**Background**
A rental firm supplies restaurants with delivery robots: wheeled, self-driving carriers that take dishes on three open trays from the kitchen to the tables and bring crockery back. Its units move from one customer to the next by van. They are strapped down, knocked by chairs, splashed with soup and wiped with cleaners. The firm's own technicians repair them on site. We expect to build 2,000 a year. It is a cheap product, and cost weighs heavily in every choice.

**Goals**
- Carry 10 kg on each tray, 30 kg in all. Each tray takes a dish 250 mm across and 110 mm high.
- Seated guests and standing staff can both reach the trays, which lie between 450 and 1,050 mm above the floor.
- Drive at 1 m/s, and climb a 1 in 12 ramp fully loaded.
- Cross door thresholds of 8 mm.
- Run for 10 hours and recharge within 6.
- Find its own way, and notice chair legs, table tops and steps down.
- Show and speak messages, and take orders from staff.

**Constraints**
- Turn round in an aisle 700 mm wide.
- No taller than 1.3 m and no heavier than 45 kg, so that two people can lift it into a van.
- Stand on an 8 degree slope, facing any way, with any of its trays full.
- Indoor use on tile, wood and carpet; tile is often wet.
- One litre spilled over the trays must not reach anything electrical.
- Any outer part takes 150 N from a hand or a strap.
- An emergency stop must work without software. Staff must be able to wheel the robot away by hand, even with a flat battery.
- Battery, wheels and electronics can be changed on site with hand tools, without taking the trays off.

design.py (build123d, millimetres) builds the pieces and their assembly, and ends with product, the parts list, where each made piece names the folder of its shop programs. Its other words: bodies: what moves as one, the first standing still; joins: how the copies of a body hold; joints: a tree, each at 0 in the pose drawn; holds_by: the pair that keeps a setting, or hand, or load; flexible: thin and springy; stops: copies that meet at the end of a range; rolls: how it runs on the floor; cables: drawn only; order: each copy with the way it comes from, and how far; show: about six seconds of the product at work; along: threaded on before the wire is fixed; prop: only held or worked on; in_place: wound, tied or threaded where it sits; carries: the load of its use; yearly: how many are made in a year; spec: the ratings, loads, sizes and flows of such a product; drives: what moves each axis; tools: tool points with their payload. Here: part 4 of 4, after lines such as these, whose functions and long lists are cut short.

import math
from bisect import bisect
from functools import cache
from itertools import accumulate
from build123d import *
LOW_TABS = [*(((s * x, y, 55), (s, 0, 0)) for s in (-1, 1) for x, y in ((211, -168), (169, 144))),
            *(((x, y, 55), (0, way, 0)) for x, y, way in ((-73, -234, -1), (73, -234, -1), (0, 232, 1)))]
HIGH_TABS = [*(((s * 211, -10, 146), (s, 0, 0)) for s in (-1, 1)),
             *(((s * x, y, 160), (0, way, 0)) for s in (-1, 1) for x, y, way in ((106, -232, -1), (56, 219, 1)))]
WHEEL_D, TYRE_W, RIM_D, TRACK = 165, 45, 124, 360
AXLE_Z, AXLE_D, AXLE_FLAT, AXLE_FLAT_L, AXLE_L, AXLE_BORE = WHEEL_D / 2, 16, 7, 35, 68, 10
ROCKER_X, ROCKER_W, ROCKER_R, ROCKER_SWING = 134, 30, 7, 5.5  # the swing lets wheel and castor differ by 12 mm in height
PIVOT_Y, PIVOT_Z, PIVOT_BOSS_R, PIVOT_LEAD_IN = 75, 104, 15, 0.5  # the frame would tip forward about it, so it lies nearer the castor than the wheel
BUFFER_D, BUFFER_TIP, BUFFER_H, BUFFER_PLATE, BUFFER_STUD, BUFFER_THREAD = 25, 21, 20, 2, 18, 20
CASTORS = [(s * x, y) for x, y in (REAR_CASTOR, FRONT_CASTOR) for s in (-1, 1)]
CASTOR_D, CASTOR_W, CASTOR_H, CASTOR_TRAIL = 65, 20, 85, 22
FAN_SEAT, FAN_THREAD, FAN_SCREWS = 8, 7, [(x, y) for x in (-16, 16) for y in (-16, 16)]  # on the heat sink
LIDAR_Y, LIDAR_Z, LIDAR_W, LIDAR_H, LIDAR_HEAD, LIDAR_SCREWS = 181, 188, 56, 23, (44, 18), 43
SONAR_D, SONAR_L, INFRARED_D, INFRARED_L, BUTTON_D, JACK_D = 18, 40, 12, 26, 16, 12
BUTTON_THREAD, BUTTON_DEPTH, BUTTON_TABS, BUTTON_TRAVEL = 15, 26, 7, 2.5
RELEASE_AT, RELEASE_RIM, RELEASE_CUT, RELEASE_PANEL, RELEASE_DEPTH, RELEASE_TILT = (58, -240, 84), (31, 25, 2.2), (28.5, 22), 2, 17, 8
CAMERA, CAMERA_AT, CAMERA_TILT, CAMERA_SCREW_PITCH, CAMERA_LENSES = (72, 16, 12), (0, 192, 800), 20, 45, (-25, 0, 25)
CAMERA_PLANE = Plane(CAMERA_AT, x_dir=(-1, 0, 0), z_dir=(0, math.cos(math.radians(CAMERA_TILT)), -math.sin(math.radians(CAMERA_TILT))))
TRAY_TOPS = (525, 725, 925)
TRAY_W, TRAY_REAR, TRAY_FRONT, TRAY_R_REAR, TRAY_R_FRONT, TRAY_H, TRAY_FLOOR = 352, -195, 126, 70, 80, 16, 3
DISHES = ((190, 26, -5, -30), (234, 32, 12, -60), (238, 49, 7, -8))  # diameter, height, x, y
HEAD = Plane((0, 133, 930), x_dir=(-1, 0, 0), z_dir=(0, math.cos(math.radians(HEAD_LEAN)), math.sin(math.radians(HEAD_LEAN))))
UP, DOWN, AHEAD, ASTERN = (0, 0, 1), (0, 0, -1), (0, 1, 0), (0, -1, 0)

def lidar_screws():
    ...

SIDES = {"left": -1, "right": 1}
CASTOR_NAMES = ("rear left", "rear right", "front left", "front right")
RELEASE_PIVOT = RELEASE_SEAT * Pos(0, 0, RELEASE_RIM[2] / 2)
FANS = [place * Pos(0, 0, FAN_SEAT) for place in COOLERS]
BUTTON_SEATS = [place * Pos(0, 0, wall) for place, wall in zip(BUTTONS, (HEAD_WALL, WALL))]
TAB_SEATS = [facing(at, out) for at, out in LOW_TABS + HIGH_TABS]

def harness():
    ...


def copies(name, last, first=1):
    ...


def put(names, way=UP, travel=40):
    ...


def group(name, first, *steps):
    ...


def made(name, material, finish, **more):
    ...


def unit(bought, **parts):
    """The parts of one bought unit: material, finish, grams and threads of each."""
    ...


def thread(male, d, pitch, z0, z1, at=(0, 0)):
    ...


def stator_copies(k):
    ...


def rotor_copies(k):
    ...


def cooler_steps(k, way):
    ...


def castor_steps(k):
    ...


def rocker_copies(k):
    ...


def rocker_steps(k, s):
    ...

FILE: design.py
def motor_steps(k):
    return [put(stator_copies(k) + rotor_copies(k), DOWN, 150), put(f"Axle cap-{k}", DOWN, 60), put(copies("Axle cap screw", 4 * k, 4 * k - 3), DOWN, 70)]


def rail_steps(k, side, s):
    return [group(f"{side} rail", f"{side.title()} rail-1", put(copies("Rail nut", 4 * k, 4 * k - 3), UP, 15),
                  put(copies("Standoff", 12 + 4 * k, 9 + 4 * k), (-s, 0, 0), 15), put(f"Drawer pin-{k}", (s, 0, 0), 15)),
            put(f"@{side} rail", DOWN)]


def board_steps(board, k, way):
    """The k-th board on its four standoffs."""
    return [put(board, way), put(copies("Board screw", 4 * k, 4 * k - 3), way)]


def tray_steps(k):
    six = 6 * k, 6 * k - 5
    return [group(f"shelf {k}", f"Tray bracket-{k}", group(f"carrier {k}", f"Tray carrier-{k}", put(copies("Tray nut", *six), DOWN)), put(f"@carrier {k}"),
                  put(copies("Carrier screw", *six)), put(f"Tray-{k}"), put(copies("Tray screw", *six)), put(f"Mat-{k}")),
            put(f"@shelf {k}", ASTERN, 400), put(copies("Bracket screw", 3 * k, 3 * k - 2), ASTERN, 400)]


def skirt_nut_steps(tabs):
    return [put(f"Skirt nut-{k}", tuple(-Vector(tab[1])), 10) for k, tab in enumerate(LOW_TABS + HIGH_TABS, 1) if tab in tabs]


def skirt_steps(panel, way):
    return [put(panel, way, 130), put([f"Skirt screw-{k}" for k, (_, out) in enumerate(LOW_TABS + HIGH_TABS, 1) if out == way], way)]


def spun(turns):
    """The lidar and the fans run all the time."""
    return {name: 360 * turns for name in ("lidar", *FAN_NAMES)}


SCREEN_WAY, BACK_WAY = tuple(HEAD.z_dir), tuple(-HEAD.z_dir)
WHITE, BLACK, ZINC, BLACK_PAINT = "#f4f4f2 plastic", "#1c1c1c plastic", "zinc steel", "black paint"
STEEL, SHAFT_STEEL, TURNING_STEEL = "structural steel S355", "hardened shaft steel", "free-cutting steel 11SMnPb30"
SHEET_ALUMINIUM, HARD_ALUMINIUM = "aluminium 5052-H32", "aluminium 6061-T6"
HUB_MOTOR = "hub servo motor 6.5 inch, brushless, 24 V 150 W, 5 N m rated, 12 N m peak, Hall sensors and 4096-count encoder, solid tyre 165 x 45"
DRAWER_STANDOFFS = copies("Standoff", 12) + copies("Standoff", 30, 29)
DISH_NAMES, FAN_NAMES = ("Side dish", "Salad dish", "Pasta dish"), ("base fan", "head fan")
WHEEL_SPEED = math.degrees(1000 / AXLE_Z)  # degrees a second at 1 m/s

product = {
    "name": "Restaurant delivery robot",
    "yearly": 2000,
    "pieces": {
        **made("Deck", "ABS", WHITE), **made("Hatch", "ABS", WHITE), **made("Rear cover", "ABS", WHITE), **made("Front cover", "ABS", WHITE),
        **made("Left skirt", "ABS", WHITE), **made("Right skirt", "ABS", WHITE), **made("Nose panel", "ABS", WHITE), **made("Rear panel", "ABS", WHITE),
        **made("Head front", "PC-ABS", BLACK), **made("Head rim", "PC-ABS", BLACK), **made("Head back", "ABS", WHITE),
        **made("Tray", "PC-ABS", BLACK), **made("Mat", "silicone", "#e0484c rubber"), **made("Slit liner", "ABS", BLACK),
        **made("Tray bracket", "aluminium A380", "#2c2c2c paint"), **made("Tray carrier", HARD_ALUMINIUM, "black anodised aluminium"),
        **made("Chassis plate", STEEL, BLACK_PAINT), **made("Middle plate", STEEL, BLACK_PAINT), **made("Upper plate", SHEET_ALUMINIUM, "black anodised aluminium"),
        **made("Left rail", SHEET_ALUMINIUM, "aluminium"), **made("Right rail", SHEET_ALUMINIUM, "aluminium"),
        **made("Board drawer", SHEET_ALUMINIUM, "aluminium"), **made("Camera mount", SHEET_ALUMINIUM, "aluminium"), **made("Lidar seal", "rubber EPDM", "black rubber"),
        **made("Column foot", HARD_ALUMINIUM, "aluminium"), **made("Head plate", STEEL, ZINC), **made("Lidar cradle", SHEET_ALUMINIUM, "aluminium"),
        **made("Battery hood", SHEET_ALUMINIUM, "aluminium"), **made("Battery pad", "foam", "dark grey foam"),
        **made("Column", "aluminium 6063-T6", "anodised aluminium"), **made("Pillar", HARD_ALUMINIUM, "aluminium"),
        **made("Slit post", TURNING_STEEL, "blackened steel"), **made("Cable sleeve", "acetal (POM)", BLACK), **made("Rocker spacer", "acetal (POM)", BLACK),
        **made("Castor seat", "aluminium A380", "aluminium"), **made("Wheel carrier", HARD_ALUMINIUM, "aluminium"),
        **made("Axle cap", STEEL, ZINC), **made("Castor arm", STEEL, ZINC), **made("Rocker shaft", SHAFT_STEEL, "ground steel"),
        **made("Battery gate", SHEET_ALUMINIUM, "aluminium"), **made("Dock contact", "brass C360", "nickel"),
        **made("Power board", "FR4", "green"), **made("Driver board", "FR4", "green"),
        **made("Control board", "FR4", "green"), **made("Audio board", "FR4", "green"),
        **unit(HUB_MOTOR, Hub_stator=("steel", "steel", 1050), Hub_winding=("copper", "copper", 430), Hub_encoder=("FR4", "green", 10),
               Hub_bearing_inner_ring=("steel", "steel", 18), Hub_bearing_outer_ring=("steel", "steel", 21), Hub_magnet_ring=("neodymium", "nickel", 200),
               Hub_rotor=("aluminium", "aluminium", 720), Tyre=("rubber", "black rubber", 470)),
        **unit("swivel castor, top plate 60 x 60, 65 x 20 polyurethane, 50 kg", Castor_plate=(ZINC, ZINC, 86),
               Castor_fork=(ZINC, ZINC, 105), Castor_wheel=("polyurethane", "grey rubber", 65)),
        **unit("lidar scanner 360 degrees, 12 m, 10 Hz, with its brushless motor, 5 V 1.2 W",
               Lidar_base=("ABS", BLACK, 75, *(thread(False, 2.5, 0.45, 0, 7, at) for at in lidar_screws())), Lidar_head=("PC", BLACK, 35)),
        **unit("lithium iron phosphate battery pack 25.6 V 18 Ah, with protection board, thermistor, CAN charge gauge and XT60 socket",
               Battery=("lithium cells in an ABS case", "blue plastic", 4000)),
        **unit("single-board computer Pico-ITX, 12 V 10 W, with WLAN", Computer=("FR4", "green", 60)),
        **unit("heat sink 72 x 40 x 13 with a seat for a 40 mm fan, 2.5 K/W with it",
               Computer_heat_sink=("aluminium", "black anodised aluminium", 40, *(thread(False, 3, 0.5, FAN_SEAT, FAN_SEAT - FAN_THREAD, at) for at in FAN_SCREWS))),
        **unit("axial fan 40 x 40 x 10 with its brushless motor, 12 V 1 W, 11 m3/h", Fan_frame=("PBT", BLACK, 10), Fan_rotor=("PBT", "dark grey plastic", 7)),
        **unit("infrared depth camera 72 x 16 x 12, 87 x 58 degrees, 0.2 to 4 m, USB, 5 V 2 W",
               Depth_camera=("aluminium", "black anodised aluminium", 30, *(thread(False, 3, 0.5, -CAMERA[2], 6 - CAMERA[2], (s * CAMERA_SCREW_PITCH / 2, 0)) for s in (-1, 1)))),
        **unit("touch display 10.1 inch, 1280 x 800, 3.3 V 3 W", Display=("glass", "#10141c glass", 330)),
        **unit("box loudspeaker 36 x 26 x 9 with foam gasket, 4 ohm, 3 W", Speaker=("ABS", BLACK, 16)),
        **unit("electret microphone capsule 6 x 2.7", Microphone=("aluminium", "aluminium", 0.3)),
        **unit("adhesive WLAN antenna 36 x 10", Antenna=("polyimide", BLACK, 1)),
        **unit("ultrasonic range sensor M18 x 1, 5 V 0.1 W", Ultrasonic_sensor=("PBT", BLACK, 20, thread(True, SONAR_D, 1, 0, -SONAR_L)),
               Ultrasonic_sensor_nut=("PBT", BLACK, 1, thread(False, SONAR_D, 1, 0, 4))),
        **unit("infrared reflex sensor M12 x 1, 60 mm, 5 V 0.1 W", Infrared_sensor=("PBT", BLACK, 8, thread(True, INFRARED_D, 1, 0, -INFRARED_L)),
               Infrared_sensor_nut=("PBT", BLACK, 0.5, thread(False, INFRARED_D, 1, 0, 3))),
        **unit("infrared beacon receiver M12 x 1, 38 kHz, 5 V 0.01 W", Beacon_receiver=("PBT", BLACK, 6, thread(True, INFRARED_D, 1, 0, -INFRARED_L)),
               Beacon_receiver_nut=("PBT", BLACK, 0.5, thread(False, INFRARED_D, 1, 0, 3))),
        **unit("DC panel socket 5.5 x 2.5, M12 x 1, 30 V 8 A", Charge_socket=("brass", "nickel", 8, thread(True, JACK_D, 1, 0, -16)),
               Charge_socket_nut=("brass", "nickel", 2, thread(False, JACK_D, 1, 0, 3))),
        **unit("panel push button switch 16 mm, latching, flush, 36 V 3 A",
               Power_switch=("stainless steel 304", "stainless steel", 14, thread(True, BUTTON_D, 1, 0, -BUTTON_THREAD)),
               Power_button=("stainless steel 304", "stainless steel", 2), Power_switch_nut=("brass", "nickel", 2, thread(False, BUTTON_D, 1, 0, 3))),
        **unit("stop button switch 16 mm, latching, raised, 2 NC, 36 V 3 A", Stop_switch=("PA6", BLACK, 8, thread(True, BUTTON_D, 1, 0, -BUTTON_THREAD)),
               Stop_button=("PA6", "#c0281e plastic", 1), Stop_switch_nut=("brass", "nickel", 2, thread(False, BUTTON_D, 1, 0, 3))),
        **unit("push-on socket for a 16 mm panel switch, 4 poles, keyed", Switch_socket=("PA6", "blue plastic", 2)),
        **unit("sealed bayonet connector, shell size 14, 19 poles, 5 A, IP67: flange socket with gasket, and straight plug",
               Trunk_socket=("aluminium", "nickel", 20), Trunk_plug=("aluminium", "nickel", 35)),
        **unit("panel rocker switch, snap-in, 2 poles, 16 A, 31 x 25", Release_switch=("pa66", BLACK, 10.9), Release_rocker=("pa66", BLACK, 3.6)),
        **unit("aluminium-clad wirewound resistor 0.68 ohm, rated 25 W", Brake_resistor=("aluminium", "gold anodised aluminium", 14)),
        **{f"{name} edge": {"bought": f"safety contact edge 15 x 10, self-adhesive, with an 8k2 end resistor and a lead, {length} long", "material": "rubber EPDM",
                            "finish": "black rubber", "grams": round(length / 10)} for name, length in (("Nose", 265), ("Left", 545), ("Right", 545), ("Rear", 248))},
        **unit("flanged plain bush 16 x 18 x 12, flange 24, plastic", Pivot_bush=("filled pa6 with solid lubricant", "dark grey plastic", 1.22)),
        "Shaft circlip": {"bought": "shaft circlip DIN 471 16 x 1, groove 15.2 x 1.1", "material": "spring steel", "finish": "blackened spring steel",
                          "grams": 0.756, "flexible": True},
        **unit("rubber foot with stud 25 x 20, M6 x 18, 26 kg", Buffer=("rubber", "black rubber", 9), Buffer_stud=(ZINC, ZINC, 9.86, thread(True, 6, 1, 0, BUFFER_STUD))),
        **unit("ribbed rubber cable bush for an 18 mm hole, 15 mm bore", Trunk_bushing=("rubber EPDM", "black rubber", 1)),
        **unit("ribbed silicone plug for a 10.5 mm hole", Basin_plug=("silicone", "#f4f4f2 rubber", 0.4)),
        **unit("crimp ring terminal M5, red, 0.5-1.5 mm2", Ring_terminal=("copper, tinned", "tin", 0.51), Terminal_sleeve=("pvc", "red plastic", 0.08)),
        **{name: {"bought": "cable tie 3.6 x 140, nylon, 180 N", "material": "pa66", "finish": WHITE, "grams": 0.7, "flexible": True}
           for name in ("Lead tie", "Trunk tie")},
        **{name: {"bought": f"porcelain dish {d} mm", "material": "porcelain", "finish": finish, "grams": grams, "prop": True}
           for name, (d, *_), finish, grams in zip(DISH_NAMES, DISHES, ("#8d8983 ceramic", "white ceramic", "white ceramic"), (350, 480, 560))},
        # Screws that clamp metal are set with liquid threadlocker; an axle cap's four are tightened to 4 N m, and clamp with 13 kN.
        # Screws that clamp plastic or a board go in dry, without a locking patch, to 0.3 N m.
        **{name: {"bought": size} for size, names in {
            "ISO4762 M6x16": ["Lower post screw"], "ISO4762 M6x20": ["Axle cap screw", "Arm screw", "Flange screw"], "ISO4762 M6x30": ["Foot screw"],
            "ISO7380 M4x8": ["Hood screw", "Skirt screw", "Deck screw", "Mount screw"], "ISO7380 M4x10": ["Cover screw", "Front cover screw", "Hatch screw", "Gate screw"], "ISO7380 M4x12": ["Carrier screw"],
            "ISO7380 M5x12": ["Seat screw", "Leg screw", "Head plate screw"], "ISO7380 M5x20": ["Rail screw"], "ISO7380 M6x12": ["Castor screw"],
            "ISO7380 M6x16": ["Pillar screw", "Upper post screw"], "ISO7380 M8x35": ["Column screw"], "ISO10642 M3x8": ["Tray screw"],
            "ISO7045 M2.5x8": ["Lidar screw"], "ISO7380 M3x6": ["Board screw", "Resistor screw", "Camera screw"], "ISO7380 M3x10": ["Socket screw"], "ISO7380 M3x16": ["Fan screw"],
            "TAPPING 2.9x9.5": ["Speaker screw"], "TAPPING 3.5x16": ["Head screw"],
            "ISO4032 M4": ["Cradle nut"], "ISO4032 M5": ["Contact nut"], "ISO4032 M6": ["Flange nut"],
            "CLINCH M3": ["Tray nut"], "CLINCH M4": ["Deck nut", "Skirt nut", "Hood nut"], "CLINCH M5": ["Rail nut"], "STUD M4x10": ["Cradle stud"],
            "STUD M6x15": ["Pillar stud", "Flange stud"], "STANDOFF M3x10": ["Standoff", "Drawer pin"]}.items() for name in names},
        "Bracket screw": {"bought": "ISO10642 M6x16", "finish": "blackened steel"},
    },
    "bodies": {
        "frame": ["Chassis plate-1"],
        **{f"{side} rocker": rocker_copies(k) for k, side in enumerate(SIDES, 1)},
        **{f"{side} wheel": rotor_copies(k) for k, side in enumerate(SIDES, 1)},
        **{f"{name} castor {part}": [f"Castor {part}-{k}"] for k, name in enumerate(CASTOR_NAMES, 1) for part in ("fork", "wheel")},
        "lidar head": ["Lidar head-1"], "stop button": ["Stop button-1"], "power button": ["Power button-1"], "release": ["Release rocker-1"],
        **{name: [f"Fan rotor-{k}"] for k, name in enumerate(FAN_NAMES, 1)},
    },
    "joins": [
        *[[name, "Middle plate-1", "press"] for name in copies("Pillar stud", 4) + copies("Flange stud", 4) + copies("Cradle stud", 2)],
        *[[name, "Upper plate-1", "press"] for name in copies("Deck nut", 4)],
        *[[name, "Chassis plate-1" if k < len(LOW_TABS) else "Middle plate-1", "press"] for k, name in enumerate(copies("Skirt nut", len(TAB_SEATS)))],
        *[[name, "Battery hood-1", "press"] for name in copies("Hood nut", 6)],
        *[[name, f"Tray carrier-{k // 6 + 1}", "press"] for k, name in enumerate(copies("Tray nut", 18))],
        *[[name, f"{side.title()} rail-1", "press"] for k, side in enumerate(SIDES, 1)
          for name in (*copies("Rail nut", 4 * k, 4 * k - 3), *copies("Standoff", 12 + 4 * k, 9 + 4 * k), f"Drawer pin-{k}")],
        *[[f"Lead tie-{k}", f"{side.title()} rail-1", "tie"] for k, side in enumerate(SIDES, 1)], ["Trunk tie-1", "Head plate-1", "tie"],
        *[[name, "Board drawer-1", "press"] for name in DRAWER_STANDOFFS], *[[name, "Head plate-1", "press"] for name in copies("Standoff", 28, 21)],
        *[[name, f"Wheel carrier-{k // 2 + 1}", "press"] for k, name in enumerate(copies("Pivot bush", 4))], ["Release switch-1", "Rear panel-1", "snap"],
        ["Switch socket-1", "Stop switch-1", "press"], ["Switch socket-2", "Power switch-1", "press"],
        *[[name, "Deck-1", "press"] for name in copies("Basin plug", 4)],
        *[[name, "Column-1", "press"] for name in copies("Trunk bushing", 2)], ["Microphone-1", "Head front-1", "glue"],
        *[[f"Computer heat sink-{k}", f"Computer-{k}", "glue"] for k in (1, 2)],  # thermal adhesive
        ["Battery pad-1", "Battery-1", "glue"], ["Display-1", "Head front-1", "glue"], ["Antenna-1", "Head back-1", "glue"],  # adhesive tape
        ["Lidar seal-1", "Slit liner-1", "glue"], ["Nose edge-1", "Nose panel-1", "glue"], ["Rear edge-1", "Rear panel-1", "glue"],  # self-adhesive
        *[[f"{side.title()} edge-1", f"{side.title()} skirt-1", "glue"] for side in SIDES],
        *[[f"Mat-{k}", f"Tray-{k}", "rests"] for k in (1, 2, 3)],
        *[[f"{name}-1", f"Mat-{k}", "rests"] for k, name in enumerate(DISH_NAMES, 1)],
    ],
    "joints": [
        *[{"name": f"{side} rocker", "type": "hinge", "on": "frame", "moves": f"{side} rocker", "at": [s * ROCKER_X, PIVOT_Y, PIVOT_Z], "axis": [1, 0, 0],
           "range": [-ROCKER_SWING, ROCKER_SWING]} for side, s in SIDES.items()],  # a level floor holds it at 0; a threshold or a ramp's foot tips it
        *[{"name": f"{side} wheel", "type": "hinge", "on": f"{side} rocker", "moves": f"{side} wheel", "at": [s * TRACK / 2, 0, AXLE_Z], "axis": [-1, 0, 0]}
          for side, s in SIDES.items()],
        *[{"name": f"{name} swivel", "type": "hinge", "on": carrier, "moves": f"{name} castor fork", "at": [x, y, CASTOR_H], "axis": UP}
          for name, (x, y), carrier in zip(CASTOR_NAMES, CASTORS, ("frame", "frame", "left rocker", "right rocker"))],
        *[{"name": f"{name} castor", "type": "hinge", "on": f"{name} castor fork", "moves": f"{name} castor wheel",
           "at": [x, y - CASTOR_TRAIL, CASTOR_D / 2], "axis": [-1, 0, 0]}
          for name, (x, y) in zip(CASTOR_NAMES, CASTORS)],
        {"name": "lidar", "type": "hinge", "on": "frame", "moves": "lidar head", "at": [0, LIDAR_Y, LIDAR_Z + LIDAR_H], "axis": UP},
        *[{"name": name, "type": "hinge", "on": "frame", "moves": name, "at": tuple(place.position), "axis": way} for name, place, way in zip(FAN_NAMES, FANS, (UP, BACK_WAY))],
        *[{"name": name, "type": "slide", "on": "frame", "moves": name, "at": tuple(seat.position), "axis": way, "range": [0, BUTTON_TRAVEL]}
          for name, seat, way in zip(("stop button", "power button"), BUTTON_SEATS, (SCREEN_WAY, AHEAD))],
        {"name": "release", "type": "hinge", "on": "frame", "moves": "release", "at": tuple(RELEASE_PIVOT.position), "axis": UP, "range": [-2 * RELEASE_TILT, 0],
         "holds_by": ["Release rocker-1", "Release switch-1"]},
    ],
    "stops": [{"joint": f"{side} rocker", "at": at, "between": [f"Buffer-{n}", "Chassis plate-1"]}
              for k, side in enumerate(SIDES, 1) for at, n in ((ROCKER_SWING, 2 * k - 1), (-ROCKER_SWING, 2 * k))],
    "drives": [*[{"joint": f"{side} wheel", "by": [f"Hub stator-{k}", f"Hub rotor-{k}"], "rated": 5, "peak": 12, "speed": round(WHEEL_SPEED), "brake": False}
                 for k, side in enumerate(SIDES, 1)],
               {"joint": "lidar", "by": ["Lidar base-1", "Lidar head-1"], "rated": 0.002, "peak": 0.005, "speed": 3600, "brake": False}],
    "rolls": {"along": AHEAD, "wheels": [*([f"{side} wheel", f"Tyre-{k}"] for k, side in enumerate(SIDES, 1)),
                                         *([f"{name} castor", f"Castor wheel-{k}"] for k, name in enumerate(CASTOR_NAMES, 1))]},
    "tools": [{"on": f"Tray-{k}", "at": [0, (TRAY_REAR + TRAY_FRONT) / 2, top], "payload_kg": 10} for k, top in enumerate(TRAY_TOPS, 1)],
    "carries": [{"on": [f"Tray-{k}"], "newtons": 100} for k in (1, 2, 3)],
    # Rails
    #   25.6 V, 30 A fuse: from the battery to the power board, by 4 mm2 leads. A 29.2 V 4 A charger feeds it from the charge socket or the dock contacts,
    #   through one 7.5 A fuse; each inlet has its own diode, so it is dead when unplugged, and its own sense line.
    #   25.6 V motor rail, 2 x 7 A rated and 2 x 15 A peak: through two relays in series on the power board to each driver board, by the red 2 x 2.5 mm2 leads.
    #   The stop relay closes first, and fills the drivers' capacitors through 24 ohm; the main relay closes only once the rail is within 2.5 V of the battery.
    #   25.6 V 2 A control rail: behind the power switch, its own fuse and the release switch, to the relays' coils and the drivers' logic (violet and blue leads).
    #   12 V 3 A: step-down converter behind the power switch, with a 5 A fuse, to both computers (yellow leads). Each computer feeds its fan,
    #   and the head's also display, amplifier and depth camera: 2.4 A in all.
    #   5 V 2 A: step-down converter behind the power switch, to the control board (violet lead) and its sensors; the lidar draws on the base computer's USB.
    # Loads and inputs
    #   Each hub motor: its driver board's three half bridges, by the black lead; Hall sensors and encoder by the grey lead. Both pass the hollow axle.
    #   It brakes and holds electrically, at 1 m/s2 at most, and down a ramp at 0.5 m/s2 from no more than 0.7 m/s. Without the enable line or without power, the stop relay lays the motor rail on the brake resistor
    #   (thin red wires), and the motors feed it through the bridges' diodes: 70 N at 1 m/s, too little to lift a castor, and nothing under 0.16 m/s.
    #   While it has power, a stopped driver then shorts its motor's windings to hold the robot on a ramp.
    #   Release switch (thin red wires): one pole parts the resistor and the other the control rail, so that the robot can be wheeled freely, on, stopped or flat.
    #   Drivers: CAN and the enable line from the control board (blue leads). Control board: serial line to the base computer.
    #   The battery's gauge reports charge, current and temperature over the same CAN bus (green lead).
    #   Four ultrasonic sensors, five infrared drop sensors and the two receivers for the dock's beacon: the control board's inputs (white leads).
    #   At 1 m/s the depth camera finds a step in time; the drop sensors guard starting, turning and backing, at 0.25 m/s at most.
    #   Four contact edges (white leads): a touch or a broken lead drops the enable line without a processor.
    #   Stop button (orange lead in the trunk): one contact drops the enable line, which shuts the bridges and opens both relays without a processor;
    #   the other cuts the relays' coils. A charger in the charge socket drops the enable line too.
    #   Head: network lead in the trunk; display, microphone, antenna and depth camera on its computer; two speakers on the audio board.
    # Sockets that differ in voltage or use differ in family or poles. The trunk parts at its connector, so that column and head are wired on the bench.
    # Leads to panels and covers are 200 mm longer than drawn, and those to the drawer 350, so that these can be laid aside.
    "cables": harness(),
    "order": [
        {"put": ["Chassis plate-1"]}, *skirt_nut_steps(LOW_TABS),
        put(copies("Castor seat", 2), UP, 60), put(copies("Seat screw", 6), DOWN),
        put(copies("Infrared sensor", 5), DOWN), put(copies("Infrared sensor nut", 5)),
        group("hood", "Battery hood-1", put(copies("Hood nut", 4), UP, 15), put(copies("Hood nut", 6, 5), AHEAD, 15)),
        put("@hood", UP, 180), put(copies("Hood screw", 4), DOWN),
        group("middle deck", "Middle plate-1", *skirt_nut_steps(HIGH_TABS), put(copies("Pillar stud", 4) + copies("Flange stud", 4) + copies("Cradle stud", 2)),
              put("Slit liner-1"), put(copies("Slit post", 8)), put(copies("Lower post screw", 4), DOWN),
              *rail_steps(1, "left", -1), *rail_steps(2, "right", 1), put(copies("Flange screw", 4) + copies("Flange nut", 4), DOWN),
              group("lidar", "Lidar cradle-1", put(["Lidar base-1", "Lidar head-1"]), put(copies("Lidar screw", 4), DOWN)),
              put("@lidar", DOWN, 60), put(copies("Cradle nut", 2), DOWN), put("Lidar seal-1"),
              put("Rocker shaft-1", (1, 0, 0), 380), *rocker_steps(1, -1), *rocker_steps(2, 1), put(copies("Pillar", 4), DOWN)),
        put("@middle deck", UP, 180), put(copies("Rail screw", 4), DOWN, 90), put(copies("Leg screw", 4) + copies("Pillar screw", 4), DOWN), put("Cable sleeve-1", UP, 50),
        *[step for k in (1, 2, 3, 4) for step in castor_steps(k)], *motor_steps(1), *motor_steps(2),  # from below, as they are changed in service
        *board_steps("Driver board-1", 4, (-1, 0, 0)), *board_steps("Driver board-2", 5, (1, 0, 0)), {"put": copies("Lead tie", 2), "in_place": "tied"},
        group("upper deck", "Upper plate-1", put(copies("Deck nut", 4), DOWN)), put("@upper deck"), put(copies("Upper post screw", 4)),
        group("mast", "Column-1", put("Trunk bushing-1", ASTERN), put("Trunk bushing-2", AHEAD), put("Column foot-1", DOWN), put(copies("Column screw", 4), DOWN),
              group("camera", "Camera mount-1", put("Depth camera-1", tuple(CAMERA_PLANE.z_dir)), put(copies("Camera screw", 2), tuple(-CAMERA_PLANE.z_dir))),
              put("@camera", AHEAD), put(copies("Mount screw", 2), AHEAD),
              group("head plate", "Head plate-1", put(copies("Standoff", 28, 21), SCREEN_WAY), *board_steps("Computer-2", 6, BACK_WAY), *cooler_steps(2, BACK_WAY),
                    *board_steps("Audio board-1", 7, BACK_WAY)),
              put("@head plate", AHEAD, 100), put(copies("Head plate screw", 4), AHEAD), {"put": ["Trunk tie-1"], "in_place": "tied"},
              group("face", "Head front-1", put("Display-1", BACK_WAY, 50), put(copies("Speaker", 2), BACK_WAY, 50),
                    put(copies("Speaker screw", 4), BACK_WAY, 50), put("Microphone-1", BACK_WAY, 50)),
              put("@face", SCREEN_WAY, 60), put("Head rim-1", BACK_WAY, 50),
              group("head back", "Head back-1", put(["Stop switch-1", "Stop button-1"], BACK_WAY), put("Stop switch nut-1", SCREEN_WAY),
                    put(["Switch socket-1", "Antenna-1"], SCREEN_WAY)),
              put("@head back", BACK_WAY, 60), put(copies("Head screw", 4), BACK_WAY, 60)),
        put("@mast"), put(copies("Foot screw", 4)), put("Trunk socket-1"), put(copies("Socket screw", 4)), put("Trunk plug-1", UP, 20),
        {"put": ["Deck-1"], "path": [[0, 0, 12], [0, -420, 0]]}, put(copies("Deck screw", 4), UP, 80), put(copies("Basin plug", 4), UP, 70),
        {"put": ["Rear cover-1"], "path": [[0, -1.5, -0.5], [0, -110, 0]]}, put(copies("Cover screw", 3), ASTERN),
        put("Front cover-1", AHEAD, 60), put(copies("Front cover screw", 4), AHEAD, 80),
        put("Hatch-1", AHEAD, 110), put(copies("Hatch screw", 4), AHEAD, 80),
        *tray_steps(1), *tray_steps(2), *tray_steps(3),
        group("battery", "Battery-1", put("Battery pad-1")), put("@battery", ASTERN, 300),
        group("drawer", "Board drawer-1", put(DRAWER_STANDOFFS, DOWN, 15), *board_steps("Power board-1", 1, UP), *board_steps("Control board-1", 2, UP),
              *board_steps("Computer-1", 3, UP), *cooler_steps(1, UP), put("Brake resistor-1"), put(copies("Resistor screw", 2))),
        put("@drawer", ASTERN, 340), put("Battery gate-1", ASTERN, 60), put(copies("Gate screw", 2), ASTERN, 60),  # its leads are plugged while it stands outside
        group("nose", "Nose panel-1", put("Nose edge-1", AHEAD, 60), put(copies("Ultrasonic sensor", 2), AHEAD, 50), put(copies("Ultrasonic sensor nut", 2), ASTERN, 50)),
        *skirt_steps("@nose", AHEAD),
        *[step for side, s in SIDES.items() for step in (group(f"{side} flank", f"{side.title()} skirt-1", put(f"{side.title()} edge-1", (s, 0, 0), 110)),
                                                         *skirt_steps(f"@{side} flank", (s, 0, 0)))],
        group("tail", "Rear panel-1", put("Rear edge-1", ASTERN), put(["Release switch-1", "Release rocker-1"], ASTERN), put(["Power switch-1", "Power button-1"], ASTERN),
              put([*copies("Ultrasonic sensor", 4, 3), *copies("Beacon receiver", 2), "Charge socket-1"], ASTERN, 50),
              put(["Power switch nut-1", *copies("Ultrasonic sensor nut", 4, 3), *copies("Beacon receiver nut", 2), "Charge socket nut-1"], AHEAD, 50),
              put("Switch socket-2", AHEAD), put(copies("Dock contact", 2), ASTERN),
              put(copies("Contact nut", 2), AHEAD), *[put([f"Ring terminal-{k}", f"Terminal sleeve-{k}"], AHEAD) for k in (1, 2)],
              put(copies("Contact nut", 4, 3), AHEAD)), *skirt_steps("@tail", ASTERN),
        *[{"put": [f"{name}-1"], "path": [[0, -20, 0], [0, 0, 10], [0, -320, 0]]} for name in DISH_NAMES],
    ],
    "show": [
        {"move": {"roll": 560, **spun(6)}, "seconds": 2.6},
        {"move": {**spun(8), **{f"{name} swivel": 180 for name in CASTOR_NAMES}}, "seconds": 0.8},
        {"move": {"roll": 0, **spun(14)}, "seconds": 2.8},
    ],
    "spec": {"grams": 35000, "size": [468, 514, 1145], "volts": 25.6, "run_hours": 10},
}
